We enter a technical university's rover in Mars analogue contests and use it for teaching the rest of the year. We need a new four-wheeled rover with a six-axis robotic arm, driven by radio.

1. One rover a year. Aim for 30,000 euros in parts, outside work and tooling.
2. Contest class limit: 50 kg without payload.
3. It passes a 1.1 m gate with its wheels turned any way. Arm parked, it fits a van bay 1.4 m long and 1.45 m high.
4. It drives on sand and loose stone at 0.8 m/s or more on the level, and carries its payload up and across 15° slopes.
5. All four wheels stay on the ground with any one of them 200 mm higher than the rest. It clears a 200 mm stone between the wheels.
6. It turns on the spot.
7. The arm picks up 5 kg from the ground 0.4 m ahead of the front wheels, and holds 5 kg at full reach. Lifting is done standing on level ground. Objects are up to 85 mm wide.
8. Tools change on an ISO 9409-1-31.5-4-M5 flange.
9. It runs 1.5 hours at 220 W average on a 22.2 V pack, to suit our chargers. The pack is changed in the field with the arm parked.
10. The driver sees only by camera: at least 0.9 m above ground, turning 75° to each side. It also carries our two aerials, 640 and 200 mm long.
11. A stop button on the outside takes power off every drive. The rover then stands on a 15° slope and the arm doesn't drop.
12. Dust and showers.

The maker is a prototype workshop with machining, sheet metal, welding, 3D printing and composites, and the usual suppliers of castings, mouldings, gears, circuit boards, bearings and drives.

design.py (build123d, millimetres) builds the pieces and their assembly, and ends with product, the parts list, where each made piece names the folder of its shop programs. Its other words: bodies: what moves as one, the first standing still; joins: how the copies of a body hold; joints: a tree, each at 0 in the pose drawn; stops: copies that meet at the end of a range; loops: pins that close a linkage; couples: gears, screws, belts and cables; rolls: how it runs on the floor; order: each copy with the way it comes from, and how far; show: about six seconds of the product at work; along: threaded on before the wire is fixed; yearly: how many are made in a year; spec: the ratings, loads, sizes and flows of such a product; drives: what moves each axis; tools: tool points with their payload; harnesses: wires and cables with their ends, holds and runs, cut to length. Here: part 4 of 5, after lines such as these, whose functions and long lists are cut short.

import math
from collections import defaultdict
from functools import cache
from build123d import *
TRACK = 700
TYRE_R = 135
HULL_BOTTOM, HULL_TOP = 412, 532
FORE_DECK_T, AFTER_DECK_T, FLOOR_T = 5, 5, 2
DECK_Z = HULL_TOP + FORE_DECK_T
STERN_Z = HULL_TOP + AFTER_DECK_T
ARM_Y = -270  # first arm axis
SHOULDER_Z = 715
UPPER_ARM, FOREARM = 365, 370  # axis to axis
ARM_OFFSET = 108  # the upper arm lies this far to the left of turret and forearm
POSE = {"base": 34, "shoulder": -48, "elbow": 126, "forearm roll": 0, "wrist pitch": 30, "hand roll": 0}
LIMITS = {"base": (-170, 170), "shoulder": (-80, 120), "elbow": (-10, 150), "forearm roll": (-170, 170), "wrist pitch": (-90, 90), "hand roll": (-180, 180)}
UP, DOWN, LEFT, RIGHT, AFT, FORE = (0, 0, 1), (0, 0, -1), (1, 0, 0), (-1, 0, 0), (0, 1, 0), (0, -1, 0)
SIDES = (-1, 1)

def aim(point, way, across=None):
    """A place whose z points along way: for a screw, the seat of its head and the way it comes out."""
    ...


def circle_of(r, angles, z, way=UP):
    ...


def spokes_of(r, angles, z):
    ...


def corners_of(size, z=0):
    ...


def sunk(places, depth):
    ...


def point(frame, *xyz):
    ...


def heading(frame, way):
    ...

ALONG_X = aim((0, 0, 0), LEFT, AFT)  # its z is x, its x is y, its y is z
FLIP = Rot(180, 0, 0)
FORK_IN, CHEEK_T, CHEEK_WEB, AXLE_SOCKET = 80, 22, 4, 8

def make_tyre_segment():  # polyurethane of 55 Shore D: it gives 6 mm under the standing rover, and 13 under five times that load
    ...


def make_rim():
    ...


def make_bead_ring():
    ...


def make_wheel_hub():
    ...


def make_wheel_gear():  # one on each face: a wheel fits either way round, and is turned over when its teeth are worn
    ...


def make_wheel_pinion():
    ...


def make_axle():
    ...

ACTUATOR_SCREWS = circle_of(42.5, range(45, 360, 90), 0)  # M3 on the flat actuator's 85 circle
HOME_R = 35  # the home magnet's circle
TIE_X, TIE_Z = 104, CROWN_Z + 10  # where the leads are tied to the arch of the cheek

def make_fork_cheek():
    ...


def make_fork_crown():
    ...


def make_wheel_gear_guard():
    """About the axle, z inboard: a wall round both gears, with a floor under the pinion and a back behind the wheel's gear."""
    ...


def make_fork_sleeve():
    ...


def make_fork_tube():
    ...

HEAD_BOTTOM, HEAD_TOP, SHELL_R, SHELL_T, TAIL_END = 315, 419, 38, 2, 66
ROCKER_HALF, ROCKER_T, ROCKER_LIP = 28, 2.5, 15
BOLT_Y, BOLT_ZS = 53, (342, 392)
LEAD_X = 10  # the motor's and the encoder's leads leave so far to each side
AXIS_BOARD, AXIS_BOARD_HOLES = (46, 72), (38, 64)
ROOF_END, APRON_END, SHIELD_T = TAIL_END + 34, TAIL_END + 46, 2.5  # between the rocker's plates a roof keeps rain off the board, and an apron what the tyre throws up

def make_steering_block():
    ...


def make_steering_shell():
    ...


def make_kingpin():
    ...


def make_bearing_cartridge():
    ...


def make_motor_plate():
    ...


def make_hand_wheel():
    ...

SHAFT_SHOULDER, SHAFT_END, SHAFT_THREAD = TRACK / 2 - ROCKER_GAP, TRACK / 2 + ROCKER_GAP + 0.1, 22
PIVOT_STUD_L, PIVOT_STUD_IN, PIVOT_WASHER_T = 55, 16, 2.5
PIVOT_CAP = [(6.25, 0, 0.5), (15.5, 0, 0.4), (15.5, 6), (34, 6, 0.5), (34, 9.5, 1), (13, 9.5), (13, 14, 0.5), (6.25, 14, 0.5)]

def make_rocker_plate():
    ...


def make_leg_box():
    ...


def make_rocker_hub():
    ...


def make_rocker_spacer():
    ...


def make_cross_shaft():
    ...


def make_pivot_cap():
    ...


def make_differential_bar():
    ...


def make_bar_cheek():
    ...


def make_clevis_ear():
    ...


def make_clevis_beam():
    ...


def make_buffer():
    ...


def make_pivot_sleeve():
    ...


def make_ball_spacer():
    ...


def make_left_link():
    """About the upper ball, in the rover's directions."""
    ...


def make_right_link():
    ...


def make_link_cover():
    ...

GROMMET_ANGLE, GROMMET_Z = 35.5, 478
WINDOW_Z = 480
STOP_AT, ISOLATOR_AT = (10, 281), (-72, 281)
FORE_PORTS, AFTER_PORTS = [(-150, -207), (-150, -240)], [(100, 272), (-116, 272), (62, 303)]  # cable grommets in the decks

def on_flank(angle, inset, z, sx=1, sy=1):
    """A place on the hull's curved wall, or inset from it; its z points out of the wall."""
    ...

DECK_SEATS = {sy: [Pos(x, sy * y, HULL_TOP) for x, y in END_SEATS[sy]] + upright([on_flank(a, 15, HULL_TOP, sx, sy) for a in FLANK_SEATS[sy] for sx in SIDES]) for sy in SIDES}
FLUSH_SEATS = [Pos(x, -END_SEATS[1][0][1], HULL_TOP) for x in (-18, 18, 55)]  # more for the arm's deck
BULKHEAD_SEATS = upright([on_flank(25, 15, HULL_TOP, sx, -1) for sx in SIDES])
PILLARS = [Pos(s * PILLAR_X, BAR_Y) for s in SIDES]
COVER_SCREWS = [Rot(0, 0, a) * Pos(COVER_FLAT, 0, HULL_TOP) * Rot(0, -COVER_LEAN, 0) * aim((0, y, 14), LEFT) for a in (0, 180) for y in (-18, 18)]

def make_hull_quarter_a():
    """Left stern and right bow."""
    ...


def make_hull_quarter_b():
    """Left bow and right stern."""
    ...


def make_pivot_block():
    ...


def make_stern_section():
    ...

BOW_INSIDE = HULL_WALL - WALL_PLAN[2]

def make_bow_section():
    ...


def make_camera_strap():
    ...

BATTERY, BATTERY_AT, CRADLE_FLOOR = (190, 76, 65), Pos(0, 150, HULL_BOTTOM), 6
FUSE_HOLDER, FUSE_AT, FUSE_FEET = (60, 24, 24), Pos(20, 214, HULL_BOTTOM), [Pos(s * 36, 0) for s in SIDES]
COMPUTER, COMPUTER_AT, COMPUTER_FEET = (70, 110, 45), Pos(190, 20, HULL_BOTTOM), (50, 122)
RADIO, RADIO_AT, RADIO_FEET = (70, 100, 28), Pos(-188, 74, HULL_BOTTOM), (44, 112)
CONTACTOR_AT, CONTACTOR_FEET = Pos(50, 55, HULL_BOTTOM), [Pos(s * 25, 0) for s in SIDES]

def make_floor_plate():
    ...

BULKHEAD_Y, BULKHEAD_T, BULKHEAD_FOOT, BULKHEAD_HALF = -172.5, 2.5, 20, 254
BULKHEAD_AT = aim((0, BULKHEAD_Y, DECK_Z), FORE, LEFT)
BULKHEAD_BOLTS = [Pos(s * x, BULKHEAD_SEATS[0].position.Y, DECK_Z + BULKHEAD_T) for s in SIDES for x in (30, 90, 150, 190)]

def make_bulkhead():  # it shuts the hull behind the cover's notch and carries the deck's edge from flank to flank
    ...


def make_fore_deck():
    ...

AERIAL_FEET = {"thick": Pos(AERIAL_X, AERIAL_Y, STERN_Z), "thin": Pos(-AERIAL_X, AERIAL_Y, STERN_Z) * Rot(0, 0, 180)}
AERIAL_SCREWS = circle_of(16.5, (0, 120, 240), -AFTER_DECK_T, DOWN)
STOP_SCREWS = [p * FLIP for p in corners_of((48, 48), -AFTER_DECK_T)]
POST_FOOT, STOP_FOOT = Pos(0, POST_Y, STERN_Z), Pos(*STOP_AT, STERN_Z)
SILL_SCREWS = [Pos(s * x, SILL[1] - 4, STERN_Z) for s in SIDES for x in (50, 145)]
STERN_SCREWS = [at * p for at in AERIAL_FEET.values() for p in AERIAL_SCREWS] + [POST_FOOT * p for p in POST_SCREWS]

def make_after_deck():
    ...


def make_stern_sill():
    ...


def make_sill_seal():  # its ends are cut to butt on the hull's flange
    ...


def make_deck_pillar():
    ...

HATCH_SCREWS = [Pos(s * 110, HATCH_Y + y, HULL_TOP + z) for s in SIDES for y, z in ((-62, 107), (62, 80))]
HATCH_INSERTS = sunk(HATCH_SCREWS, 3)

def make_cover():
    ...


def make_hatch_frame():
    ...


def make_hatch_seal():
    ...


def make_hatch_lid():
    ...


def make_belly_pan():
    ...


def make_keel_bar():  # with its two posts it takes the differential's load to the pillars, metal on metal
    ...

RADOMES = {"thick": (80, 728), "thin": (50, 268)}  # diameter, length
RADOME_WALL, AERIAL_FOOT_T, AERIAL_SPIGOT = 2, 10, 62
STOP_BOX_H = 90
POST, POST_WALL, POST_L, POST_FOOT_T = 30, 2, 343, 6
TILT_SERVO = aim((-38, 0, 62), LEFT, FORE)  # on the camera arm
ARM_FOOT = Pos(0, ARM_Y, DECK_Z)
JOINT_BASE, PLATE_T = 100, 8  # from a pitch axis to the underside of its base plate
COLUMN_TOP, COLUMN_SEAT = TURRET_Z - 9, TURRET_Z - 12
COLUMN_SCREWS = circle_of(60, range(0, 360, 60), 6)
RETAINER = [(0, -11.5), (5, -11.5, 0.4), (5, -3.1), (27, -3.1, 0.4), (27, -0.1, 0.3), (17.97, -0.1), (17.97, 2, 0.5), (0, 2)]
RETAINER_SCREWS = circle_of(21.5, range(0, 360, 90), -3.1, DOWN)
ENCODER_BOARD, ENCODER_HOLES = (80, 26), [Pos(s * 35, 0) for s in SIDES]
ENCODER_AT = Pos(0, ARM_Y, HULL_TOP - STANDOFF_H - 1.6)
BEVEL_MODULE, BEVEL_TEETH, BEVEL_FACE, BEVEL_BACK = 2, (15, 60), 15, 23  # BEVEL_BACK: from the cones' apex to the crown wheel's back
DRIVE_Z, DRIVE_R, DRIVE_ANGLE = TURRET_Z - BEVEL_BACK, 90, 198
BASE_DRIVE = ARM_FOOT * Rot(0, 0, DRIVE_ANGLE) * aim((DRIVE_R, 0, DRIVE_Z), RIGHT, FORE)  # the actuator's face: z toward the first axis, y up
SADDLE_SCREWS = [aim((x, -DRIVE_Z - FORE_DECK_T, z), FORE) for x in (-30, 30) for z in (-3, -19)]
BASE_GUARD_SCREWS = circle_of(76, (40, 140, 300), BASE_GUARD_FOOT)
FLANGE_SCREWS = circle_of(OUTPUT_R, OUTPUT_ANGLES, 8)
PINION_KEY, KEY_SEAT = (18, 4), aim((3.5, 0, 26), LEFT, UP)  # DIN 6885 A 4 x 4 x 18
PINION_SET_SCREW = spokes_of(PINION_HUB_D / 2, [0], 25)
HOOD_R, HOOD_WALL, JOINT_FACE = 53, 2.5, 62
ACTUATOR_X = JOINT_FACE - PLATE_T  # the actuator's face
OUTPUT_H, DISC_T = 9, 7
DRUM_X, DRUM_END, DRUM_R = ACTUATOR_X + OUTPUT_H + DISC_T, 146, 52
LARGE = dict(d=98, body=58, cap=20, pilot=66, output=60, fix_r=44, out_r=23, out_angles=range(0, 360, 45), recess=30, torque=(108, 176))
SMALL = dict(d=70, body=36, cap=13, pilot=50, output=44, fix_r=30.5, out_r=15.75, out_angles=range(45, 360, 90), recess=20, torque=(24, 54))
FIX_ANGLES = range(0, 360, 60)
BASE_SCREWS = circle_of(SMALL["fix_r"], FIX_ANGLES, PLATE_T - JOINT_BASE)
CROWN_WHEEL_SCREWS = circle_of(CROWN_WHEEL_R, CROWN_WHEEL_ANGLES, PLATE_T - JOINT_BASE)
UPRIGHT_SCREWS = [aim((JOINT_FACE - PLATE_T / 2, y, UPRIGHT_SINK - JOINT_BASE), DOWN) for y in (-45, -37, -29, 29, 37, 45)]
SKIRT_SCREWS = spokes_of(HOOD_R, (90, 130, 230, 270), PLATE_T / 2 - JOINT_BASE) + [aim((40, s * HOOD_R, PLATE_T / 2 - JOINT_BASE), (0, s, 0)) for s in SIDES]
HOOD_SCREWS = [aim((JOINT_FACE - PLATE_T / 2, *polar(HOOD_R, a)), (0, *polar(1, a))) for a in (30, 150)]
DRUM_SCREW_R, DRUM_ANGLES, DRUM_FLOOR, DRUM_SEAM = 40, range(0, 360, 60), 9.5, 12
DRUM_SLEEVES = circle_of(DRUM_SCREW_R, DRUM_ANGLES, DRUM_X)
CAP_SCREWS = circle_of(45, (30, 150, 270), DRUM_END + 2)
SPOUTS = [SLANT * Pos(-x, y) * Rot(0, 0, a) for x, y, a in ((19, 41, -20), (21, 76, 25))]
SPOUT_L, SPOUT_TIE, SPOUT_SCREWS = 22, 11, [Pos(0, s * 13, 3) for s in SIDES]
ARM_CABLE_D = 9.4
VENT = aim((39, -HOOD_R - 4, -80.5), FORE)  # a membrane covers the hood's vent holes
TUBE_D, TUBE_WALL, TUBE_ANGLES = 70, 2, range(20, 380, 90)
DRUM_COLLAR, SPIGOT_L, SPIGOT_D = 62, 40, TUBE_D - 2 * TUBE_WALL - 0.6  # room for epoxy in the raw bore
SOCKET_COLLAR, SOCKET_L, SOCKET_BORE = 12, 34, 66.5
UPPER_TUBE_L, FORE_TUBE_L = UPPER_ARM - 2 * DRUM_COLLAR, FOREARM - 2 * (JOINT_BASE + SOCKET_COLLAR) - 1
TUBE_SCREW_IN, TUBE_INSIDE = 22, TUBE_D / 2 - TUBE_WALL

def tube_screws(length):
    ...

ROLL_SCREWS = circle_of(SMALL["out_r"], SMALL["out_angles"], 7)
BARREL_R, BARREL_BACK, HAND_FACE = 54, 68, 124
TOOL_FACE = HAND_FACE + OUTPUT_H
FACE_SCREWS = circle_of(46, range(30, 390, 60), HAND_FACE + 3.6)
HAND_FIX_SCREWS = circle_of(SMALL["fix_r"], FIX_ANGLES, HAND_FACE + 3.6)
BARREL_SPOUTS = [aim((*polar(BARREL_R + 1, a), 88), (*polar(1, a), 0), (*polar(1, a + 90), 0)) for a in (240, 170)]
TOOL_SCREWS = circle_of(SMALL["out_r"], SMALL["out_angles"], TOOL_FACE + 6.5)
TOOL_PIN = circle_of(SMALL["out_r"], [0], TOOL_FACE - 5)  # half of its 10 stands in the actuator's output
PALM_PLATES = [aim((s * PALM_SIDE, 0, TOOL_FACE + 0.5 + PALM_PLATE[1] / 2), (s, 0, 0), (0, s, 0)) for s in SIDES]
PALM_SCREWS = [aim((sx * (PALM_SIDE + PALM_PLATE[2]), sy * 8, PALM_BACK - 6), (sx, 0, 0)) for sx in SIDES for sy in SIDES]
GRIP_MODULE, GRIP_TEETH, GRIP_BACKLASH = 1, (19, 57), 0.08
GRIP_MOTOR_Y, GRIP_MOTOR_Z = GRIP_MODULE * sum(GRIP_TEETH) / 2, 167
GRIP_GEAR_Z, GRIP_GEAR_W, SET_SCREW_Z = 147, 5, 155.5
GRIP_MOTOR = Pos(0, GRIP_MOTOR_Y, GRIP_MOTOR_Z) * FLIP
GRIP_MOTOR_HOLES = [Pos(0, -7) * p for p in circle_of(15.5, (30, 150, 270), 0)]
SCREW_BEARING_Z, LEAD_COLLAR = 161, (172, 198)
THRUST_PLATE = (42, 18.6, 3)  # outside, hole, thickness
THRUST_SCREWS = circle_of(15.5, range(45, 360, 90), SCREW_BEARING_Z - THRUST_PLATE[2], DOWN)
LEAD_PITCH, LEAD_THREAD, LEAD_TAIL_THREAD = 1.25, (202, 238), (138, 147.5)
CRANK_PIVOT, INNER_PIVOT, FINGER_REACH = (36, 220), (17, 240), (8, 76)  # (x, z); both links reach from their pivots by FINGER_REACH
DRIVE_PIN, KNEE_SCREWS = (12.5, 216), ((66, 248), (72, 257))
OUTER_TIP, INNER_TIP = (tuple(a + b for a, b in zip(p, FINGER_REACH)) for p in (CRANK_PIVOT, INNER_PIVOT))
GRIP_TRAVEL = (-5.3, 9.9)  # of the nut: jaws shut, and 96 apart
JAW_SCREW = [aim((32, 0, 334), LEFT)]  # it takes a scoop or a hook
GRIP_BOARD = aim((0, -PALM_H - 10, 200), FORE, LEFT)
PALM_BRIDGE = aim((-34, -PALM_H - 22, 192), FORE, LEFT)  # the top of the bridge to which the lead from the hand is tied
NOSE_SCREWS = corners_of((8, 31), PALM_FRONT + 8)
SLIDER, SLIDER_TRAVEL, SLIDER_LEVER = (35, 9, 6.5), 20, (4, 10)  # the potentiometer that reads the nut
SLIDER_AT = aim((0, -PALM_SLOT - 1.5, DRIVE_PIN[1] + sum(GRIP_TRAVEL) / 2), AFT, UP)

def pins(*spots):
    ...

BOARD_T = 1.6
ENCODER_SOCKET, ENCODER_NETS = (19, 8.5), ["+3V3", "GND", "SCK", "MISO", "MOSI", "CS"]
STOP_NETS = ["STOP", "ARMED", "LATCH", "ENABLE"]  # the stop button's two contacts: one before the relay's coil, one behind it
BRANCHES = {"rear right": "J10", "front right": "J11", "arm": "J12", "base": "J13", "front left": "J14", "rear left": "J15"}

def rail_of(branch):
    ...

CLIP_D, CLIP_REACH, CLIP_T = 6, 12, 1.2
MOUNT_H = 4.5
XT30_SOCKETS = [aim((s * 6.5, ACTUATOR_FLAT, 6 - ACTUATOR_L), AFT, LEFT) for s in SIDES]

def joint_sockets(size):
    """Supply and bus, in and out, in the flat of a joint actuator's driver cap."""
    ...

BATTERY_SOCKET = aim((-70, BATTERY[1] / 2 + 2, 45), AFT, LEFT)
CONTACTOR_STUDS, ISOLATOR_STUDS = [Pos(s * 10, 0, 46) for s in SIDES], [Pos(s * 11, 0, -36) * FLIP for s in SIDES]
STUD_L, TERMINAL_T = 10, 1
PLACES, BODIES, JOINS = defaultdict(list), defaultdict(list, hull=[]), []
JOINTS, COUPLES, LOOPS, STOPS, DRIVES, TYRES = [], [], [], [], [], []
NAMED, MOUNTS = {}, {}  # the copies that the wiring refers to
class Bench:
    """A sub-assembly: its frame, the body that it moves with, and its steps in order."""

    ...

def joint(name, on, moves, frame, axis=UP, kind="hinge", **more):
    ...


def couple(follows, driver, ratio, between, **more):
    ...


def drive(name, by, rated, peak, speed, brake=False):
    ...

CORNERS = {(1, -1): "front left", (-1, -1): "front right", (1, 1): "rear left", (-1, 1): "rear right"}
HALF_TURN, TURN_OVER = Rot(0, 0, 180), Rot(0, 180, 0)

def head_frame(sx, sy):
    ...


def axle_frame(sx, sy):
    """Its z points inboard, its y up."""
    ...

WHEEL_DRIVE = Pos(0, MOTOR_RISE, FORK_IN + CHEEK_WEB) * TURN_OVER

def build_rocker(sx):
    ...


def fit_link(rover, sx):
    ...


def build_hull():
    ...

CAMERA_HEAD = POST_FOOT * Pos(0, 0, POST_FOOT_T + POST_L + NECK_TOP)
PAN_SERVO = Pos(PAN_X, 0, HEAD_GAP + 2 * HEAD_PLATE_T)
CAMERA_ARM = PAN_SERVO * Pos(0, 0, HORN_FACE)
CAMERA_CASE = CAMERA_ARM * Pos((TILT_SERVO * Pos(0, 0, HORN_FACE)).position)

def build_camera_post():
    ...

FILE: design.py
def build_after_deck():
    b = Bench("after deck", Location(), "hull")
    b.put("After deck")
    sill = b.aside("sill")
    sill.put("Sill seal", join=(sill.put("Stern sill"), "glue"))
    b.fit(sill, DOWN)
    b.put("Tapping screw 3.5x13", SILL_SCREWS)
    b.put("Aerial grommet", [Pos(*p, STERN_Z) for p in AFTER_PORTS[:2]])
    b.put("Thin grommet", [Pos(*AFTER_PORTS[2], STERN_Z)])
    b.put("Isolator", [Pos(*ISOLATOR_AT, STERN_Z)], DOWN)
    b.put("Panel nut", [Pos(*ISOLATOR_AT, STERN_Z)])
    b.put("Lock nut M5", [Pos(*ISOLATOR_AT, STERN_Z) * p for p in sunk(ISOLATOR_STUDS, -TERMINAL_T)])
    stop = b.aside("stop button", STOP_FOOT * Pos(0, 0, STOP_BOX_H))
    stop.put("Stop box", [Pos(0, 0, -STOP_BOX_H)])
    stop.put("Stop button")
    stop.put("Panel nut", [Pos(0, 0, -3) * FLIP], travel=100)
    stop.put("Stop contacts", way=DOWN, travel=100, join=("Stop button-1", "press"))
    b.fit(stop)
    b.put("Tapping screw 3.5x13", [STOP_FOOT * p for p in STOP_SCREWS])
    for kind, at in AERIAL_FEET.items():
        mast, title = b.aside(f"{kind} aerial", at), kind.capitalize()
        foot = mast.put(f"{title} aerial foot")
        mast.put("Insert M4x8", sunk(AERIAL_SCREWS, AFTER_DECK_T), join=(foot, "press"))
        mast.put(f"{title} aerial", [Pos(0, 0, AERIAL_SPIGOT)], join=(foot, "glue"))
        tube = mast.put(f"{title} radome", [Pos(0, 0, AERIAL_FOOT_T)], travel=RADOMES[kind][1], join=(foot, "glue"))
        mast.put(f"{title} radome cap", [Pos(0, 0, AERIAL_FOOT_T + RADOMES[kind][1])], join=(tube, "glue"))
        b.fit(mast)
    b.fit(build_camera_post())
    b.lock("Countersunk screw M4x12", STERN_SCREWS)
    return b


TURRET = Pos(0, ARM_Y, SHOULDER_Z) * Rot(0, 0, POSE["base"])
UPPER = TURRET * Rot(POSE["shoulder"], 0, 0)
ELBOW = UPPER * Pos(0, 0, UPPER_ARM) * Rot(POSE["elbow"], 0, 0)  # its z runs along the forearm
WRIST = ELBOW * Pos(0, 0, FOREARM) * Rot(0, 0, POSE["forearm roll"])
HAND = WRIST * Rot(POSE["wrist pitch"], 0, 0)
TOOL = HAND * Rot(0, 0, POSE["hand roll"])
PITCH_DRIVE, ROLL_DRIVE = ALONG_X * Pos(0, 0, ACTUATOR_X), Pos(0, 0, PLATE_T - JOINT_BASE) * FLIP


def build_fore_deck():
    b = Bench("fore deck", Location(), "hull")
    b.put("Fore deck")
    b.put("Bulkhead", [BULKHEAD_AT], AFT)
    b.put("Button screw M5x16, black", BULKHEAD_BOLTS)
    b.put("Lock nut M5", [p * FLIP for p in sunk(BULKHEAD_BOLTS, BULKHEAD_T + FORE_DECK_T)])
    NAMED["fore ports"] = b.put("Thick grommet", [Pos(*p, DECK_Z) for p in FORE_PORTS])
    column = b.aside("column", ARM_FOOT)
    column.put("Column")
    upper = column.bearing("6810", Pos(0, 0, COLUMN_SEAT - 7), "hull", "turret", DOWN, 90)
    column.put("Column spacer", way=DOWN, travel=90)
    column.bearing("6810", Location(), "hull", "turret", DOWN)
    column.frame, column.body = ARM_FOOT * Rot(0, 0, POSE["base"]), "turret"
    column.put("Spindle", travel=90, join=(upper[1], "press"))
    retainer = column.put("Spindle retainer", way=DOWN)
    column.lock("Cap screw M3x10", RETAINER_SCREWS)
    column.put("Encoder magnet", [Pos(0, 0, RETAINER[0][1])], DOWN, join=(retainer, "glue"))
    b.fit(column)
    b.bolt("Cap screw M6x20", [ARM_FOOT * p for p in COLUMN_SCREWS], 6 + FORE_DECK_T)
    b.put("Base gear guard", [ARM_FOOT], travel=100)
    b.lock("Button screw M3x6", [ARM_FOOT * p for p in BASE_GUARD_SCREWS])
    ratio = BEVEL_TEETH[1] / BEVEL_TEETH[0]
    mesh = 90 - 180 / BEVEL_TEETH[0] - ratio * (DRIVE_ANGLE - POSE["base"])
    saddle = b.aside("base drive", BASE_DRIVE)
    saddle.put("Drive saddle")
    actuator = saddle.unit([("Flat actuator", "hull"), ("Flat actuator output", "base pinion", mesh)], way=DOWN)
    saddle.lock("Button screw M3x10", sunk(ACTUATOR_SCREWS, -CHEEK_WEB))
    NAMED["base"] = dict(actuator=actuator[0], plugs=saddle.put("XT30 plug", XT30_SOCKETS, join=(actuator[0], "press")))
    shaft = saddle.aside("pinion", Rot(0, 0, mesh), "base pinion")
    shaft.put("Pinion shaft")
    shaft.put("Parallel key", [KEY_SEAT])
    saddle.fit(shaft)
    saddle.lock("Cap screw M4x12", [Rot(0, 0, mesh) * p for p in FLANGE_SCREWS], body=shaft.body)
    pinion = saddle.put("Bevel pinion", [Rot(0, 0, mesh)], body=shaft.body)
    saddle.lock("Set screw M4x5", [Rot(0, 0, mesh) * p for p in PINION_SET_SCREW], body=shaft.body)
    b.fit(saddle, [(0, 0.5, -30), (0, 120, 0)])  # down to the deck, then the pinion into its guard
    b.lock("Cap screw M5x16", [BASE_DRIVE * p for p in SADDLE_SCREWS])
    b.mount("base encoder", aim((10, -203, HULL_TOP), DOWN, AFT), "Fore deck-1")
    b.put("Board spacer", [ENCODER_AT * p for p in sunk(ENCODER_HOLES, -BOARD_T)], DOWN)
    b.put("Encoder board", [ENCODER_AT], DOWN)
    b.lock("Cap screw M3x16", [ENCODER_AT * p * FLIP for p in ENCODER_HOLES])
    joint("base", "hull", "turret", ARM_FOOT, range=travel_of("base"))
    joint("base motor", "hull", "base pinion", BASE_DRIVE)
    couple("base motor", "base", ratio, [pinion, "Crown wheel-1"])
    drive("base", actuator, 32, 64, 30, brake=True)
    return b


def travel_of(axis):
    return [limit - POSE[axis] for limit in LIMITS[axis]]


def joint_frame(b, size):
    b.put("Base plate")
    b.put(f"{size} upright")
    b.lock("Cap screw M4x16", UPRIGHT_SCREWS)


def pitch_joint(b, axis, size, output, speed):
    """Actuator and output disc on a joint's frame."""
    sizes = {"Large": LARGE, "Small": SMALL}[size]
    actuator = b.unit([(f"{size} actuator", b.body), (f"{size} actuator output", output[0], output[1])], PITCH_DRIVE, DOWN, 130)
    b.lock("Cap screw M4x12", [PITCH_DRIVE * p for p in circle_of(sizes["fix_r"], FIX_ANGLES, 3.6)])
    disc = ALONG_X * Rot(0, 0, output[1])
    b.put(f"{size} output disc", [disc], body=output[0])
    b.lock("Cap screw M5x16", [disc * p for p in circle_of(sizes["out_r"], sizes["out_angles"], DRUM_X + 2)], body=output[0])
    drive(axis, actuator, *sizes["torque"], speed, brake=True)
    NAMED[axis] = dict(actuator=actuator[0])


def fit_spouts(b, axis, places):
    NAMED.setdefault(axis, {})["spouts"] = b.put("Cable spout", places)
    b.put("Tapping screw 2.9x9.5", [at * p for at in places for p in SPOUT_SCREWS])


def fit_hood(rover, axis, frame, body, way=UP):
    hood = Bench(f"{axis} hood", frame, body)
    hood.put("Vent membrane", [VENT], join=(hood.put("Joint hood"), "glue"))
    fit_spouts(hood, axis, SPOUTS)
    rover.fit(hood, way, 170)
    NAMED[axis]["closed"] = rover.put("Button screw M3x8", [frame * p for p in SKIRT_SCREWS + HOOD_SCREWS], travel=15, body=body)[-1]


def close_drum(b, frame, body):
    at = b.frame.inverse() * frame * ALONG_X
    b.lock("Cap screw M5x16", [at * p for p in sunk(DRUM_SLEEVES, -DRUM_FLOOR)], travel=100, body=body)
    b.put("Drum cap", [at], body=body)
    b.put("Tapping screw 2.9x9.5", [at * p for p in CAP_SCREWS], body=body)


UPPER_DRUMS = [Location(), Pos(0, 0, UPPER_ARM) * FLIP]


def build_upper_arm():
    b = Bench("upper arm", UPPER, "upper arm")
    tube = Pos(ARM_OFFSET, 0, DRUM_COLLAR)
    b.put("Upper arm tube", [tube])
    for end, name in zip(UPPER_DRUMS, ("shoulder drum", "elbow drum")):
        drum = b.aside(name, end)
        shell = drum.put("Arm drum", join=("Upper arm tube-1", "glue"))
        drum.put("Insert M5x7", [tube * p for p in spokes_of(SPIGOT_D / 2 - 0.3, TUBE_ANGLES, TUBE_SCREW_IN)], join=(shell, "press"))
        drum.put("Drum sleeve", [ALONG_X * p for p in DRUM_SLEEVES], travel=100, join=(shell, "glue"))
        b.fit(drum, DOWN)
    b.lock("Button screw M5x10", [tube * p for p in tube_screws(UPPER_TUBE_L)])
    return b

def build_gripper():
    b = Bench("gripper", TOOL, "gripper")
    quarter = Rot(0, 0, -90)
    palm = b.put("Palm")
    b.bearing("30-8", Pos(0, 0, SCREW_BEARING_Z), "gripper", "lead screw", DOWN, join=(palm, "glue"))
    b.put("Thrust plate", [Pos(0, 0, SCREW_BEARING_Z - THRUST_PLATE[2])], DOWN)
    b.put("Tapping screw 3.5x16", THRUST_SCREWS)
    b.put("Lead screw", travel=130, body="lead screw")
    b.put("Gripper gear", [quarter], DOWN, body="lead screw")
    b.lock("Set screw M3x4", spokes_of(6.995, [90], SET_SCREW_Z), travel=80, body="lead screw")
    b.put("Lock nut M6", [Pos(0, 0, GRIP_GEAR_Z) * FLIP], body="lead screw")
    motor = b.unit([("Gripper motor", "gripper"), ("Gripper motor shaft", "gripper pinion", 90)], GRIP_MOTOR, DOWN)
    b.lock("Button screw M3x6", [GRIP_MOTOR * p for p in sunk(GRIP_MOTOR_HOLES, -3.5)])
    pinion = b.aside("pinion", Pos(0, GRIP_MOTOR_Y) * quarter, "gripper pinion")
    pinion.put("Gripper pinion")
    pinion.lock("Set screw M3x4", spokes_of(6.5, [0], SET_SCREW_Z))
    b.fit(pinion, DOWN)
    b.put("Lead nut", body="lead nut")
    b.put("Nose block")
    b.put("Tapping screw 2.2x16", NOSE_SCREWS)
    JOINS.append([b.unit([("Slide potentiometer", "gripper"), ("Slide potentiometer lever", "lead nut")], SLIDER_AT, DOWN)[0], palm, "glue"])
    for turned, side in ((Location(), "left"), (HALF_TURN, "right")):
        finger, link, jaw = f"{side} finger", f"{side} inner link", f"{side} jaw"
        pin = lambda spot, y=0: turned * pins(spot)[0] * Pos(0, 0, y)
        crank = b.aside(finger, body=finger)
        crank.put("Drive pin", [pin(DRIVE_PIN, -12)], join=(crank.put("Finger crank", [turned]), "glue"))
        crank.put("Outer link", [turned], (1, 0, 1))
        crank.bolt("Button screw M4x40", [pin(spot, 17.5) for spot in KNEE_SCREWS], 35)
        b.fit(crank, tuple(heading(turned, LEFT)))
        b.put("Inner link", [turned], travel=100, body=link)
        tip = b.aside(jaw, turned, jaw)
        tip.put("Jaw pad", way=RIGHT, join=(tip.put("Jaw"), "glue"))
        tip.put("Tapping screw 2.9x9.5", JAW_SCREW)
        b.fit(tip, [(-6, 0, 8), (0, 0, 80)])
        for spot, length, body in ((CRANK_PIVOT, 40, "gripper"), (INNER_PIVOT, 40, "gripper"), (OUTER_TIP, 35, finger), (INNER_TIP, 25, link)):
            b.put(f"Shoulder screw {length}", [pin(spot, length / 2)], body=body)
            b.put("Lock nut M4", [pin(spot, -length / 2) * FLIP], body=body)
        joint(finger, "gripper", finger, TOOL * pin(CRANK_PIVOT))  # these three swing only as far as the nut takes them, 37 degrees
        joint(link, "gripper", link, TOOL * pin(INNER_PIVOT))
        joint(jaw, finger, jaw, TOOL * pin(OUTER_TIP))
        LOOPS.append({"between": [jaw, link], "at": point(TOOL * pin(INNER_TIP)), "axis": heading(TOOL, AFT)})
        LOOPS.append({"between": ["lead nut", finger], "type": "slot", "along": heading(TOOL, LEFT), "at": point(TOOL * pin(DRIVE_PIN)), "axis": heading(TOOL, AFT)})
    NAMED["gripper board"] = b.put("Axis board", [GRIP_BOARD])
    b.put("Tapping screw 2.9x9.5", [GRIP_BOARD * p for p in corners_of(AXIS_BOARD_HOLES, BOARD_T)])
    joint("grip", "gripper", "lead nut", TOOL * Pos(0, 0, DRIVE_PIN[1]), kind="slide", range=list(GRIP_TRAVEL))
    joint("lead screw", "gripper", "lead screw", TOOL * Pos(0, 0, SCREW_BEARING_Z))
    joint("gripper motor", "gripper", "gripper pinion", TOOL * GRIP_MOTOR, DOWN)
    couple("lead screw", "grip", -360 / LEAD_PITCH, ["Lead screw-1", "Lead nut-1"])
    couple("gripper motor", "lead screw", -GRIP_TEETH[1] / GRIP_TEETH[0], ["Gripper pinion-1", "Gripper gear-1"])
    drive("grip", motor, 480, 1700, 2)  # at the nut; the greased thread locks itself; the board ends the travel by the potentiometer, and the grip by the motor's current
    return b


def build_hand():
    b = Bench("hand", HAND, "hand")
    yoke = b.put("Wrist yoke")
    b.put("Insert M4x6", sunk(FACE_SCREWS, 3.6), join=(yoke, "press"))
    b.put("Drum sleeve", [ALONG_X * p for p in DRUM_SLEEVES], travel=100, join=(yoke, "glue"))
    fit_spouts(b, "hand roll", BARREL_SPOUTS)
    return b


def fit_tool(b):
    b.frame, b.body = HAND, "hand"
    face = Bench("roll drive", HAND, "hand")
    face.put("Face plate")
    actuator = face.unit([("Small actuator", "hand"), ("Small actuator output", "gripper", POSE["hand roll"])], Pos(0, 0, HAND_FACE), DOWN)
    face.lock("Cap screw M4x12", HAND_FIX_SCREWS)
    b.fit(face)
    b.lock("Cap screw M4x10", FACE_SCREWS)
    b.frame, b.body = TOOL, "gripper"
    adapter = b.aside("tool adapter")
    adapter.put("Locating pin", TOOL_PIN, DOWN, join=(adapter.put("Tool adapter"), "press"))
    b.fit(adapter)
    b.lock("Cap screw M5x16", TOOL_SCREWS)
    b.fit(build_gripper())
    b.put("Palm plate", PALM_PLATES)
    b.lock("Button screw M4x16", PALM_SCREWS)
    joint("hand roll", "hand", "gripper", HAND * Pos(0, 0, TOOL_FACE), range=travel_of("hand roll"))
    drive("hand roll", actuator, *SMALL["torque"], 90, brake=True)
    NAMED["hand roll"]["actuator"] = actuator[0]


def build_wrist():
    b = Bench("wrist", WRIST, "wrist")
    joint_frame(b, "Small")
    actuator = b.unit([("Small actuator", "wrist"), ("Small actuator output", "forearm", POSE["forearm roll"])], ROLL_DRIVE, DOWN, 180)
    b.lock("Cap screw M4x12", [ROLL_DRIVE * p for p in circle_of(SMALL["fix_r"], FIX_ANGLES, 3.6)])
    socket = ROLL_DRIVE * Pos(0, 0, OUTPUT_H) * Rot(0, 0, POSE["forearm roll"])
    b.put("Wrist socket", [socket], body="forearm")
    b.lock("Cap screw M5x16", [socket * p for p in ROLL_SCREWS], travel=80, body="forearm")
    pitch_joint(b, "wrist pitch", "Small", ("hand", POSE["wrist pitch"]), 60)
    joint("forearm roll", "forearm", "wrist", WRIST * Pos(0, 0, -JOINT_BASE), range=travel_of("forearm roll"))
    joint("wrist pitch", "wrist", "hand", WRIST * Pos(JOINT_FACE, 0), LEFT, range=travel_of("wrist pitch"))
    drive("forearm roll", actuator, *SMALL["torque"], 60, brake=True)
    NAMED["forearm roll"] = dict(actuator=actuator[0])
    b.fit(build_hand(), LEFT, 250)
    close_drum(b, HAND, "hand")
    return b


def build_forearm():
    b = Bench("forearm", ELBOW * FLIP, "forearm")
    socket = FLIP * Pos(0, 0, JOINT_BASE)
    tube = socket * Pos(0, 0, SOCKET_COLLAR)
    joint_frame(b, "Large")
    b.put("Elbow socket", [socket])
    b.lock("Cap screw M4x16", BASE_SCREWS, travel=170)
    pitch_joint(b, "elbow", "Large", ("upper arm", -POSE["elbow"]), 30)
    joint("elbow", "upper arm", "forearm", ELBOW * Pos(JOINT_FACE, 0), LEFT, range=travel_of("elbow"))
    b.put("Forearm tube", [tube])
    b.fit(build_wrist())
    b.lock("Button screw M5x10", [tube * p for p in tube_screws(FORE_TUBE_L)])
    return b


def build_cover():
    b = Bench("cover", Location(), "hull")
    frame = b.put("Hatch frame", way=DOWN, travel=150, join=(b.put("Cover"), "glue"))
    b.put("Insert M4x6", HATCH_INSERTS, join=(frame, "press"))
    b.put("Hatch seal", travel=100, join=(frame, "glue"))
    return b


def fit_arm(rover):
    b = Bench("shoulder", TURRET, "turret")
    joint_frame(b, "Large")
    b.put("Crown wheel", [Pos(0, 0, -JOINT_BASE - BEVEL_BACK)], DOWN)
    b.lock("Cap screw M4x12", CROWN_WHEEL_SCREWS, travel=170)
    rover.fit(b)
    rover.frame, rover.body = TURRET, "turret"
    rover.lock("Cap screw M4x16", BASE_SCREWS, travel=170)
    pitch_joint(rover, "shoulder", "Large", ("upper arm", POSE["shoulder"]), 20)
    joint("shoulder", "turret", "upper arm", TURRET * Pos(JOINT_FACE, 0), LEFT, range=travel_of("shoulder"))
    rover.frame, rover.body = Location(), "hull"
    rover.fit(build_cover(), travel=800)
    rover.put("Button screw M4x8", COVER_SCREWS, travel=20)
    rover.fit(build_upper_arm(), LEFT)
    close_drum(rover, UPPER, "upper arm")
    rover.fit(build_forearm(), RIGHT, 200)
    close_drum(rover, UPPER * UPPER_DRUMS[1], "upper arm")
    for hood in (("shoulder", TURRET, "turret"), ("elbow", ELBOW * FLIP, "forearm"), ("wrist pitch", WRIST, "wrist", RIGHT)):
        fit_hood(rover, *hood)
    fit_tool(rover)


def build_rover():
    rover = build_hull()
    for sx in SIDES:
        rocker = build_rocker(sx)
        rover.fit(rocker, travel=250)
        end = rocker.frame * Pos(0, 0, SHAFT_END - TRACK / 2)
        rover.lock("Pivot stud", [end * Pos(0, 0, PIVOT_STUD_L - PIVOT_STUD_IN)])
        rover.put("Pivot cap", [end])
        rover.put("Washer M12", [end * Pos(0, 0, PIVOT_CAP[-1][1])])
        rover.put("Lock nut M12", [end * Pos(0, 0, PIVOT_CAP[-1][1] + PIVOT_WASHER_T)])
        fit_link(rover, sx)
    rover.fit(build_fore_deck())
    rover.lock("Cap screw M5x12", sunk(DECK_SEATS[-1], -FORE_DECK_T))
    rover.lock("Countersunk screw M5x12, black", sunk(FLUSH_SEATS, -FORE_DECK_T))
    rover.lock("Cap screw M5x16", [p * Pos(0, 0, DECK_Z) for p in PILLARS] + sunk(BULKHEAD_SEATS, -FORE_DECK_T - BULKHEAD_T))
    rover.fit(build_after_deck())
    seats = sunk(DECK_SEATS[1], -AFTER_DECK_T)
    rover.lock("Button screw M5x10", seats[:2], way=[(0, 0, 25), (0, 100, 0)])  # under the camera's head
    rover.lock("Button screw M5x10", seats[2:])
    fit_arm(rover)
    rover.frame, rover.body = Location(), "hull"
    rover.put("Hatch lid", travel=100)
    rover.put("Button screw M4x8", HATCH_SCREWS)
    return rover.steps


ORDER = build_rover()


# ---------------------------------------------------------------- wiring
# Rails   VBAT    22.2 V pack, through a 50 A fuse beside it and the isolator; 46 A with every drive at its rated load
#         VDRIVE  22.2 V, 44 A, behind the contactor, which closes once a resistor has charged the rail
#                 Its coil (2 A fuse) hangs on a relay that holds itself. Either contact of the stop button drops the relay, and so can the controller;
#                 only a fresh command from the operator picks it up again. The dropped relay puts 1 ohm across the rail, which takes what the wheels feed back,
#                 and the springs shut the brakes of the four wheels and of all six axes of the arm. The controller reads button and rail, and so finds a welded contactor
#                 10 A fuse a corner: wheel actuator (own driver, encoder and brake, 4.5 A) and axis board (two DRV8871, 1.5 A a winding, for the stepper; its encoder and home sensor)
#                 10 A fuse: base actuator (own driver and brake, 4.5 A); its output encoder is read by the power board over SPI
#                 10 A fuse: shoulder and elbow in a chain (own drivers, encoders and brakes; 7.4 A, 12 at peak)
#                 10 A fuse and a pair of its own up the arm: the three wrist actuators in a chain, then the gripper's axis board with its motor and potentiometer (7.6 A, 16 at peak)
#         +5V     2 A converter on VDRIVE: pan and tilt servos, pulsed by the power board
#         VLOGIC  22.2 V, 5 A fuse: computer (both cameras by USB), radio (Ethernet, two aerials), 3.3 V converter
# One CAN bus of twisted pairs at 250 kbit/s joins computer, power board, axis boards and actuators. Its trunk runs up the arm, with 120 ohm
# on the power board and on the gripper's board; the other branches are stubs of 1.1 m at most and 8 m in all, where CiA 301 allows 11 and 55.
WHEEL_AMPS, STEER_AMPS, DRIVE_AMPS, MAIN_AMPS = 4.5, 1.5, 44, 46
ARM_AMPS, WRIST_AMPS = (3, 4.4), (2, 2, 3, 0.6)  # along each chain: rated torque at full speed, 60 % efficient, with the brake held off
HARNESSES = []
OUTBOARD = (215, 150, 260, 200, 65, 65)  # from the hull's wall to a corner, with slack for the rocker's swing
CUT_LENGTHS = {
    "front left": (135, 115, *OUTBOARD), "front right": (135, 115, *OUTBOARD), "rear left": (170, 135, 230, *OUTBOARD), "rear right": (170, 155, 210, *OUTBOARD),
    **{f"{corner} {lead}": (length,) for corner in CORNERS.values() for lead, length in (("stepper", 230), ("encoder", 120), ("home sensor", 185))},
    "battery": (85, 120, 135, 105, 160), "main fuse": (220,), "contactor": (80, 80), "coil": (240,), "stop button": (320, 105, 310), "computer": (250,), "radio": (230,), "network": (125, 160),
    "depth camera": (120, 235, 75), "base encoder": (55, 210), "thick aerial": (160, 440), "thin aerial": (145, 285),
    "camera post": (50, 165, 240, 100, 112, 112, 160, 185, 165, 255, 150, 125, 135), "base drive": (260, 255, 40, 60),
    "arm": (205, 470, 80, 36, 100, 640, 80, 36, 100, 240, 385, 100), "wrist": (135,), "wrist to hand": (60, 280, 135), "hand to gripper": (105, 370, 90), "gripper motor": (210,), "gripper potentiometer": (65,),
}


def harness(name, after, ends, holds, runs, wires=(), cables=()):
    """Runs name their ends and holds; the free lengths between them come from CUT_LENGTHS."""
    lengths = iter(CUT_LENGTHS[name])
    for run in runs:
        via = run["via"] if isinstance(run, dict) else run
        via[:] = [item for stop in via[:-1] for item in ([stop, next(lengths)] if isinstance(stop, str) else [list(stop)])] + via[-1:]
    HARNESSES.append({"name": name, "after": after, "ends": ends, "holds": holds, "runs": runs, "wires": list(wires), "cables": list(cables)})


def on_board(ref, board="Power board-1", **more):
    return {"board": board, "ref": ref, **more}


def on_unit(copy, by, place, **more):
    """The place's z is the way out, its x the row of pins."""
    return {"on": copy, "by": by, "at": point(place), "out": heading(place, UP), "row": heading(place, LEFT), **more}


def held(place, **how):
    return {**how, "at": point(place), "along": heading(place, UP)}


def tied(name, d, **more):
    mount, place = MOUNTS[name]
    return held(place * aim((0, 0, MOUNT_H + d / 2), LEFT), tie=mount, **more)


def points(frame, *spots):
    return [point(frame, *spot) for spot in spots]


def spiral(*via):
    return {"via": list(via), "cover": "spiral"}


def sleeved(*via, cover="sleeve"):
    return {"via": list(via), "cover": cover}


def bundled(*via):
    return {"via": list(via), "cover": "ties"}


def bus(rail, start, end, heavy="AWG18", amps=WHEEL_AMPS):
    """Supply and CAN between two lists of pins, each in the order plus, CAN high, minus, CAN low."""
    kinds = [(rail, f"{heavy} black silicone", amps), ("CANH", "AWG22 black silicone twisted pair", 0.1), ("GND", f"{heavy} black silicone", amps), ("CANL", "AWG22 black silicone twisted pair", 0.1)]
    return [[net, a, b, wire.replace("black", colour), load] for (net, wire, load), colour, a, b in zip(kinds, ("red", "white", "black", "grey"), start, end)]


def pins_of(end, numbers=(1, 2, 3, 4)):
    return [f"{end}.{n}" for n in numbers]


def straight(nets, colours, start, end, size, amps):
    return [[net, f"{start}.{k}", f"{end}.{k}", f"{size} {colour} silicone", amps] for k, (net, colour) in enumerate(zip(nets, colours.split()), 1)]


def xt30_ends(unit, frame):
    return {name: on_unit(unit["actuator"], "XT30", frame * socket * Pos(0, 0, 16), drawn=plug, keyed="the supply's socket is male, the bus's female")
            for name, socket, plug in zip(("supply", "can"), XT30_SOCKETS, unit["plugs"])}


XT30_PINS = ["supply.2", "can.2", "supply.1", "can.1"]
LABELLED = {"keyed": "labelled, and cut to reach its own socket only"}
THREADED = {"fitted_in_place": True, **LABELLED}


def wire_corner(sx, sy):
    corner = CORNERS[sx, sy]
    unit, head, axle, inboard = NAMED[corner], head_frame(sx, sy), axle_frame(sx, sy), sx * sy
    mirrored = lambda *spots: [(sx * x, sy * y, z) for x, y, z in spots]
    inside = [(sx * 62, -165, 472), "floor"] if sy < 0 else [(sx * 100, -135, 475), "floor", "aft", (sx * 134, 225, GROMMET_Z)]
    holds = {"port": held(on_flank(GROMMET_ANGLE, 1.5, GROMMET_Z, sx, sy), by=NAMED[sx, sy]),
             "lip": tied(corner + " lip", 6.5),
             "clip": held(head * aim((inboard * (ROCKER_HALF + SHELL_T + CLIP_T + CLIP_D / 2), BOLT_Y, BOLT_ZS[1] - CLIP_REACH), FORE), by=unit["clip"]),
             "arch": held(axle * aim((0, TIE_Z - TYRE_R, TIE_X), FORE), tie=unit["cheek"]),
             "floor": tied(corner, 7), **({"aft": tied(corner + " 2", 7)} if sy > 0 else {})}
    harness(corner, "Link cover-2", {"hub": on_board(BRANCHES[corner], **THREADED), "axis": on_board("J1", unit["board"]), **xt30_ends(unit, axle * WHEEL_DRIVE)}, holds,
            [bundled("hub", *inside, "port"), spiral("port", *mirrored((245, 285, 490), (310, 262, 485)), "lip"), spiral("lip", *mirrored((348, 340, 445), (350, 342, 395)), "axis"),
             sleeved("port", *mirrored((250, 320, 440), (305, 375, 385)), "clip"), sleeved("clip", *points(head, (inboard * 60, 15, 385), (inboard * 100, -5, 360)), "arch"),
             sleeved("arch", "supply"), sleeved("arch", "can")],
            bus(rail_of(corner), pins_of("hub", (1, 3, 5, 7)), XT30_PINS) + bus(rail_of(corner) + ">+24V", pins_of("hub", (2, 4, 6, 8)), pins_of("axis"), amps=STEER_AMPS))
    for name, ref, copy, place, way, wires in (
            ("stepper", "J2", unit["motor"], aim((-LEAD_X, 21.15, 429), AFT, LEFT), [(-LEAD_X, 45, 470), (-6, 100, 455), (-3, 115, 395)], (["A2", "A1", "B2", "B1"], "white white yellow yellow", "AWG24", 1.5)),
            ("encoder", "J3", unit["motor"], aim((LEAD_X, 21.15, 425), AFT, LEFT), [(LEAD_X, 60, 426), (7, ROOF_END, 422), (7, ROOF_END + 8, 414)], (["+3V3", "ENC_A", "ENC_B", "GND"], "red green blue black", "AWG26", 0.05)),
            ("home sensor", "J4", unit["sensor"], Pos(0, HOME_R + 2.5, HEAD_BOTTOM + 30), [(0, HOME_R + 2.5, 415), (-8, 60, 426), (-8, ROOF_END, 422), (-8, ROOF_END + 8, 414)], (["+3V3", "HOME", "GND"], "brown black blue", "AWG26", 0.05))):
        harness(f"{corner} {name}", unit["board"], {"unit": on_unit(copy, "lead", head * place), "axis": on_board(ref, unit["board"], fitted_in_place=True)}, {},
                [bundled("unit", *points(head, *way), "axis")], straight(*wires[:2], "unit", "axis", *wires[2:]))


def wire_hull():
    deck, studs = "@after deck", STERN_Z - 36
    stud = lambda copy, x, y, z, out, axis: {"on": copy, "by": "ring M5", "at": [x, y, z], "out": out, "row": axis}
    heavy = lambda colour: f"8 mm2 {colour} silicone"
    (ix, iy), (cx, cy, cz) = ISOLATOR_AT, CONTACTOR_AT.position
    clamp = lambda s: on_unit("Main fuse-1", "ferrule", FUSE_AT * aim((s * FUSE_HOLDER[0] / 2, 0, 15), (s, 0, 0), AFT), after=deck)
    # Isolator and stop button are wired on the bench; their leads are tied down and plugged in once the deck is on
    harness("battery", "Panel nut-1", {"pack": on_unit("Battery-1", "XT90", BATTERY_AT * BATTERY_SOCKET, after=deck, **LABELLED), "hub": on_board("J1", after=deck, **LABELLED),
                                       "fuse": clamp(-1), "out": stud("Isolator-1", ix - 11, iy, studs, FORE, DOWN)},
            {"aft": tied("battery", 10, after=deck), "fore": tied("battery 2", 10, after=deck)},
            [["pack", (-48, 228, 440), "fuse"], ["pack", (-92, 240, 440), "aft"], ["out", (-88, 235, 495), (-105, 215, 460), "aft"], bundled("aft", "fore", (-95, 35, 440), (-50, 15, 440), "hub")],
            [["PACK", "pack.2", "fuse.1", heavy("red"), MAIN_AMPS], ["VBAT", "out.1", "hub.2", heavy("red"), MAIN_AMPS], ["GND", "pack.1", "hub.1", heavy("black"), MAIN_AMPS]])
    harness("main fuse", "Panel nut-1", {"fuse": clamp(1), "in": stud("Isolator-1", ix + 11, iy, studs, FORE, DOWN)}, {},
            [["fuse", (80, 216, 450), (50, 222, 476), (-30, 235, 495), "in"]], [["FUSED", "fuse.1", "in.1", heavy("red"), MAIN_AMPS]])
    harness("contactor", "Contactor-1", {"hub": on_board("J2", **LABELLED), "in": stud("Contactor-1", cx - 10, cy, cz + 46, FORE, UP), "out": stud("Contactor-1", cx + 10, cy, cz + 46, FORE, UP)}, {},
            [["hub", "in"], ["hub", "out"]], [["VBAT", "hub.1", "in.1", heavy("red"), DRIVE_AMPS], ["VDRIVE", "hub.2", "out.1", heavy("orange"), DRIVE_AMPS]])
    harness("coil", "Contactor-1", {"hub": on_board("J4"), "coil": on_unit("Contactor-1", "lead", aim((cx + 20, cy, cz + 20), LEFT, UP))}, {},
            [["coil", (90, 35, 435), (100, -40, 460), (50, -100, 465), "hub"]], straight(["COIL", "RETURN"], "red black", "hub", "coil", "AWG24", 0.15))
    terminals = {str(k): point(STOP_FOOT * p) for k, p in enumerate(corners_of((10, 24), STOP_BOX_H - 47), 1)}
    harness("stop button", "Panel nut-2", {"hub": on_board("J3", fitted_in_place=True, after=deck), "stop": on_unit("Stop contacts-1", "screw", STOP_FOOT * aim((0, 0, STOP_BOX_H - 47), DOWN, AFT), pins=terminals)},
            {"aft": tied("stop button", 4, after=deck), "fore": tied("stop button 2", 4, after=deck)},
            [bundled("stop", (10, 281, 510), (-30, 285, 450), (-115, 250, 425), "aft", "fore", (-115, 10, 450), (-10, -25, 460), (15, -70, 465), "hub")],
            straight(STOP_NETS, "red yellow blue white", "hub", "stop", "AWG22", 0.2))
    computer = lambda by, x, y, out: on_unit("Computer-1", by, COMPUTER_AT * aim((x, y, 22), out, (abs(out[1]), abs(out[0]), 0)))
    radio = lambda by, x, sy, **more: on_unit("Radio-1", by, RADIO_AT * aim((x, sy * RADIO[1] / 2, 15), (0, sy, 0), LEFT), **more)
    harness("computer", "Power board-1", {"hub": on_board("J5"), "unit": computer("Micro-Fit 2x2", -20, -55, FORE)}, {},
            [bundled("hub", (20, -100, 478), (130, -95, 460), "unit")], bus("VLOGIC", pins_of("hub"), pins_of("unit"), "AWG20", 1.2))
    harness("radio", "Power board-1", {"hub": on_board("J6"), "unit": radio("barrel", 20, -1)}, {},
            [["hub", (-50, -90, 470), (-150, -65, 445), "unit"]], straight(["VLOGIC", "GND"], "red black", "hub", "unit", "AWG20", 0.4))
    harness("network", "Power board-1", {"a": computer("RJ45", -35, -25, RIGHT), "b": on_unit("Radio-1", "RJ45", RADIO_AT * aim((RADIO[0] / 2, -35, 18), LEFT, AFT))},
            {"floor": tied("network", 4)}, [["a", "floor", "b"]], cables=[{"kind": "Cat6", "d": 4, "from": "a", "to": "b", "amps": 0.1}])
    harness("depth camera", "Power board-1", {"a": computer("USB-A", 15, -55, FORE), "b": on_unit("Depth camera-1", "USB-C", aim((0, BOW_INSIDE + 14, WINDOW_Z - 12.5), DOWN, LEFT))},
            {"bow": tied("depth camera", 3.6), "side": tied("depth camera 2", 3.6)}, [["b", (15, -295, 420), "bow", (140, -250, 416), (195, -195, 416), "side", "a"]], cables=[{"kind": "USB cable", "d": 3.6, "from": "a", "to": "b", "amps": 0.7}])
    harness("base encoder", "@fore deck", {"hub": on_board("J7"), "unit": on_board("J1", "Encoder board-1")}, {"deck": tied("base encoder", 4)},
            [sleeved("unit", "deck", (-70, -110, 490), "hub")], straight(ENCODER_NETS, "red black yellow green blue white", "hub", "unit", "AWG26", 0.03))
    for k, (kind, foot) in enumerate(AERIAL_FEET.items()):
        (x, y), r = AFTER_PORTS[k], RADOMES[kind][0] / 2
        harness(f"{kind} aerial", deck, {"a": on_unit(f"{kind.capitalize()} aerial-1", "lead", foot * Pos(0, 0, AERIAL_SPIGOT - 15) * FLIP), "b": radio("SMA", 15 - 30 * k, 1, **THREADED)},
                {"port": held(aim((x, y, STERN_Z - AFTER_DECK_T / 2), DOWN), by=f"Aerial grommet-{k + 1}")},
                [["a", *points(foot, (-6, 0, 16), (-r, 0, 6)), (1.15 * x, y + 5, STERN_Z + 22), "port", (0.8 * x - 30, y + 10, 440), (-150 - 20 * k, 230, 428), "b"]],
                cables=[{"kind": "coax", "d": 2.5, "from": "a", "to": "b", "amps": 0.1}])
    servo_lead = aim((-30.3, 0, -23), RIGHT, AFT)
    harness("camera post", deck, {"pan": on_unit("Servo-1", "lead", CAMERA_HEAD * PAN_SERVO * servo_lead), "tilt": on_unit("Servo-2", "lead", CAMERA_HEAD * CAMERA_ARM * TILT_SERVO * servo_lead),
                                  "eye": on_unit("Mast camera-1", "JST PH 4", CAMERA_HEAD * CAMERA_CASE * aim((26, 11, -17.5), AFT, LEFT)), "usb": {**computer("JST PH 4", -15, 55, AFT), **THREADED},
                                  "j8": on_board("J8", **THREADED), "j9": on_board("J9", **THREADED)},
            {"head": held(CAMERA_HEAD * aim((30, 21.5, 14), DOWN), tie="Standoff 30-3"), "port": held(aim((*AFTER_PORTS[2], STERN_Z - AFTER_DECK_T / 2), DOWN), by="Thin grommet-1"),
             **{name: held(POST_FOOT * aim((0, POST / 2 + 3.5, z), DOWN), tie="Camera post-1") for name, z in (("high", 310), ("middle", 200), ("low", 90))},
             "floor": tied("camera post", 5.6), "turn": tied("camera post 2", 4), "fork": tied("servos", 4)},
            [["pan", point(CAMERA_HEAD, 40, 16, 24), "head"], ["tilt", *points(CAMERA_HEAD, (27, 70, 100), (30, 45, 55)), "head"], ["eye", *points(CAMERA_HEAD, (85, 80, 105), (45, 75, 75)), "head"],
             spiral("head", "high", "middle", "low", (42, 360, 585), "port"), bundled("port", (85, 285, 450), "floor"), ["floor", (150, 160, 430), "usb"], bundled("floor", (110, 40, 415), "turn", "fork"),
             ["fork", (-105, -35, 440), (-88, -50, 465), "j8"], ["fork", (-100, -30, 445), (-76, -48, 470), "j9"]],
            [wire for name, ref in (("pan", "j8"), ("tilt", "j9")) for wire in straight(["GND", "+5V", name.upper()], "brown red orange", name, ref, "AWG24", 1)],
            [{"kind": "USB flex cable", "d": 2.6, "from": "eye", "to": "usb", "amps": 0.2}])


def wire_arm():
    port = lambda k: held(Pos(*FORE_PORTS[k], DECK_Z - FORE_DECK_T / 2), by=NAMED["fore ports"][k])
    harness("base drive", "@fore deck", {"hub": on_board(BRANCHES["base"], **THREADED), **xt30_ends(NAMED["base"], BASE_DRIVE)},
            {"port": port(1), "fork": held(BASE_DRIVE * aim((-25, 78, -34), LEFT))},
            [bundled("hub", (0, -175, 490), (-125, -218, 495), "port"), sleeved("port", point(BASE_DRIVE, -66, 50, -45), "fork", cover="grey sleeve"), ["fork", "supply"], ["fork", point(BASE_DRIVE, 0, 72, -32), "can"]],
            bus(rail_of("base"), pins_of("hub"), XT30_PINS, "AWG16"))
    frames = {"shoulder": TURRET, "elbow": ELBOW * FLIP, "wrist pitch": WRIST, "forearm roll": WRIST, "hand roll": HAND}
    seats = {"shoulder": (PITCH_DRIVE, LARGE), "elbow": (PITCH_DRIVE, LARGE), "wrist pitch": (PITCH_DRIVE, SMALL), "forearm roll": (ROLL_DRIVE, SMALL), "hand roll": (Pos(0, 0, HAND_FACE), SMALL)}
    socket = lambda axis, k: on_unit(NAMED[axis]["actuator"], "Mini-Fit 2x2", frames[axis] * seats[axis][0] * joint_sockets(seats[axis][1])[k], fitted_in_place=True, keyed="both sockets are wired alike")
    large, large_in, last = ("shoulder", "elbow"), [(-20, 8, 10), (-14, -6, 27)], "Drum cap-3"
    past = [(-16, 24, -8), (-10, 28, 10)]  # the wrist's pair goes past the large actuators, from spout to spout
    spout = lambda axis, k: held(frames[axis] * (BARREL_SPOUTS if axis == "hand roll" else SPOUTS)[k] * Pos(0, 0, SPOUT_TIE), tie=NAMED[axis]["spouts"][k], after=NAMED[axis].get("closed", last))
    link = lambda k, rail=rail_of("wrist"): bus(rail, pins_of("a"), pins_of("b"), "AWG16" if k < 3 else "AWG18", sum(WRIST_AMPS[k:]))
    through = lambda axis: [[f"{axis} in", *points(frames[axis], *large_in), f"{axis}_a"], [f"{axis}_b", f"{axis} out"], [f"{axis} in", *points(frames[axis], *past), f"{axis} out"]]
    harness("arm", last, {"hub": on_board(BRANCHES["arm"], **THREADED), "wrist": socket("forearm roll", 0), **{f"{axis}_{end}": socket(axis, k) for axis in large for k, end in enumerate("ab")}},
            {"port": port(0), **{f"{axis} {way}": spout(axis, k) for axis in large for k, way in enumerate(("in", "out"))},
             "tube": held(ELBOW * Pos(-(TUBE_D + ARM_CABLE_D) / 2, 0, 150), by="tape", on="Forearm tube-1"), "wrist in": spout("wrist pitch", 0)},
            [bundled("hub", (-40, -165, 492), (-130, -195, 500), "port"), spiral("port", *points(TURRET, (-110, 130, -60), (-110, 50, 20)), "shoulder in"), *through("shoulder"),
             spiral("shoulder out", *points(UPPER, (-95, 50, 30), (-115, 140, 150), (-110, 50, 340)), "elbow in"), *through("elbow"),
             spiral("elbow out", point(ELBOW, -80, -15, 10), "tube", *points(ELBOW, (-85, -25, 260), (-100, 0, 360)), "wrist in"), ["wrist in", *points(WRIST, (-25, 5, -15), (-18, -28, -38)), "wrist"]],
            bus(rail_of("arm"), pins_of("hub", (1, 2, 4, 5)), pins_of("shoulder_a"), "AWG16", sum(ARM_AMPS)) + bus(rail_of("arm"), pins_of("shoulder_b"), pins_of("elbow_a"), "AWG16", ARM_AMPS[1])
            + bus(rail_of("wrist"), ["hub.3", "elbow_b.2", "hub.6", "elbow_b.4"], pins_of("wrist"), "AWG16", sum(WRIST_AMPS)))
    harness("wrist", NAMED["wrist pitch"]["actuator"], {"a": socket("forearm roll", 1), "b": socket("wrist pitch", 0)}, {}, [["a", *points(WRIST, (7, -38, -35), (5, -38, 10), (8, -18, 32)), "b"]], link(1))
    harness("wrist to hand", last, {"a": socket("wrist pitch", 1), "b": socket("hand roll", 0)}, {"out": spout("wrist pitch", 1), "in": spout("hand roll", 0)},
            [["a", point(WRIST, 0, 15, 30), "out"], spiral("out", *points(HAND, (-90, 20, 40), (-95, -60, 70), (-65, -100, 88)), "in"), ["in", *points(HAND, (-36, -15, 80), (-32, 22, 80), (-15, 34, 81)), "b"]], link(2))
    harness("hand to gripper", last, {"a": socket("hand roll", 1), "b": on_board("J1", NAMED["gripper board"])},
            {"out": spout("hand roll", 1), "palm": held(TOOL * PALM_BRIDGE * aim((0, 0, 3.3), LEFT), tie="Palm-1")},
            [["a", point(HAND, -12, 40, 80), "out"], spiral("out", *points(HAND, (-115, -10, 105), (-115, -100, 150), (-80, -60, 190)), "palm"), ["palm", *points(TOOL, (-15, -60, 195), (2, -76, 199)), "b"]],
            link(3, rail_of("wrist") + ">+24V"))
    tabs = {str(k + 1): point(TOOL * GRIP_MOTOR, s * 13, -7, -58.8) for k, s in enumerate(SIDES)}
    harness("gripper motor", NAMED["gripper board"], {"a": on_board("J2", NAMED["gripper board"]), "b": on_unit("Gripper motor-1", "solder", TOOL * GRIP_MOTOR * aim((0, -7, -58.8), DOWN, LEFT), pins=tabs)}, {},
            [["b", *points(TOOL, (20, 42, 238), (45, 30, 200), (52, 0, 188), (35, -50, 190)), "a"]], straight(["A2", "A1"], "red black", "a", "b", "AWG22", 0.6))
    harness("gripper potentiometer", NAMED["gripper board"], {"a": on_board("J4", NAMED["gripper board"]), "b": on_unit("Slide potentiometer-1", "lead", TOOL * SLIDER_AT * aim((10, 0, -SLIDER[2]), DOWN, AFT))}, {},
            [["b", *points(TOOL, (0, -25, 238), (4, -36, 247), (7, -50, 240)), "a"]], straight(["+3V3", "HOME", "GND"], "brown black blue", "a", "b", "AWG28", 0.01))


for quarter in CORNERS:
    wire_corner(*quarter)
wire_hull()
wire_arm()


if __name__ == "__main__":
    assembly = Compound(children=[
        *[at * make_tyre_segment() for at in PLACES["Tyre segment"]],  # Tyre segment
        *[at * make_rim() for at in PLACES["Rim"]],  # Rim
        *[at * make_bead_ring() for at in PLACES["Bead ring"]],  # Bead ring
        *[at * make_wheel_hub() for at in PLACES["Wheel hub"]],  # Wheel hub
        *[at * make_wheel_gear() for at in PLACES["Wheel gear"]],  # Wheel gear
        *[at * make_wheel_pinion() for at in PLACES["Wheel pinion"]],  # Wheel pinion
        *[at * make_wheel_gear_guard() for at in PLACES["Wheel gear guard"]],  # Wheel gear guard
        *[at * make_axle() for at in PLACES["Axle"]],  # Axle
        *[at * make_fork_cheek() for at in PLACES["Fork cheek"]],  # Fork cheek
        *[at * make_fork_crown() for at in PLACES["Fork crown"]],  # Fork crown
        *[at * make_fork_sleeve() for at in PLACES["Fork sleeve"]],  # Fork sleeve
        *[at * make_fork_tube() for at in PLACES["Fork tube"]],  # Fork tube
        *[at * make_steering_block() for at in PLACES["Steering block"]],  # Steering block
        *[at * make_steering_shell() for at in PLACES["Steering shell"]],  # Steering shell
        *[at * make_kingpin() for at in PLACES["Kingpin"]],  # Kingpin
        *[at * make_bearing_cartridge() for at in PLACES["Bearing cartridge"]],  # Bearing cartridge
        *[at * make_motor_plate() for at in PLACES["Motor plate"]],  # Motor plate
        *[at * make_hand_wheel() for at in PLACES["Hand wheel"]],  # Hand wheel
        *[at * make_rocker_plate() for at in PLACES["Rocker plate"]],  # Rocker plate
        *[at * make_leg_box() for at in PLACES["Leg box"]],  # Leg box
        *[at * make_rocker_hub() for at in PLACES["Rocker hub"]],  # Rocker hub
        *[at * make_rocker_spacer() for at in PLACES["Rocker spacer"]],  # Rocker spacer
        *[at * make_cross_shaft() for at in PLACES["Cross shaft"]],  # Cross shaft
        *[at * make_pivot_cap() for at in PLACES["Pivot cap"]],  # Pivot cap
        *[at * make_differential_bar() for at in PLACES["Differential bar"]],  # Differential bar
        *[at * make_bar_cheek() for at in PLACES["Bar cheek"]],  # Bar cheek
        *[at * make_clevis_ear() for at in PLACES["Clevis ear"]],  # Clevis ear
        *[at * make_clevis_beam() for at in PLACES["Clevis beam"]],  # Clevis beam
        *[at * make_buffer() for at in PLACES["Buffer"]],  # Buffer
        *[at * make_pivot_sleeve() for at in PLACES["Pivot sleeve"]],  # Pivot sleeve
        *[at * make_ball_spacer() for at in PLACES["Ball spacer"]],  # Ball spacer
        *[at * make_left_link() for at in PLACES["Left link"]],  # Left link
        *[at * make_right_link() for at in PLACES["Right link"]],  # Right link
        *[at * make_link_cover() for at in PLACES["Link cover"]],  # Link cover

        *[at * make_hull_quarter_a() for at in PLACES["Hull quarter A"]],  # Hull quarter A
        *[at * make_hull_quarter_b() for at in PLACES["Hull quarter B"]],  # Hull quarter B
        *[at * make_pivot_block() for at in PLACES["Pivot block"]],  # Pivot block
        *[at * make_stern_section() for at in PLACES["Stern section"]],  # Stern section
        *[at * make_bow_section() for at in PLACES["Bow section"]],  # Bow section
        *[at * make_camera_strap() for at in PLACES["Camera strap"]],  # Camera strap
        *[at * make_floor_plate() for at in PLACES["Floor plate"]],  # Floor plate
        *[at * make_bulkhead() for at in PLACES["Bulkhead"]],  # Bulkhead
        *[at * make_fore_deck() for at in PLACES["Fore deck"]],  # Fore deck
        *[at * make_after_deck() for at in PLACES["After deck"]],  # After deck
        *[at * make_stern_sill() for at in PLACES["Stern sill"]],  # Stern sill
        *[at * make_sill_seal() for at in PLACES["Sill seal"]],  # Sill seal
        *[at * make_deck_pillar() for at in PLACES["Deck pillar"]],  # Deck pillar
        *[at * make_cover() for at in PLACES["Cover"]],  # Cover
        *[at * make_hatch_frame() for at in PLACES["Hatch frame"]],  # Hatch frame
        *[at * make_hatch_seal() for at in PLACES["Hatch seal"]],  # Hatch seal
        *[at * make_hatch_lid() for at in PLACES["Hatch lid"]],  # Hatch lid
        *[at * make_belly_pan() for at in PLACES["Belly pan"]],  # Belly pan
        *[at * make_keel_bar() for at in PLACES["Keel bar"]],  # Keel bar
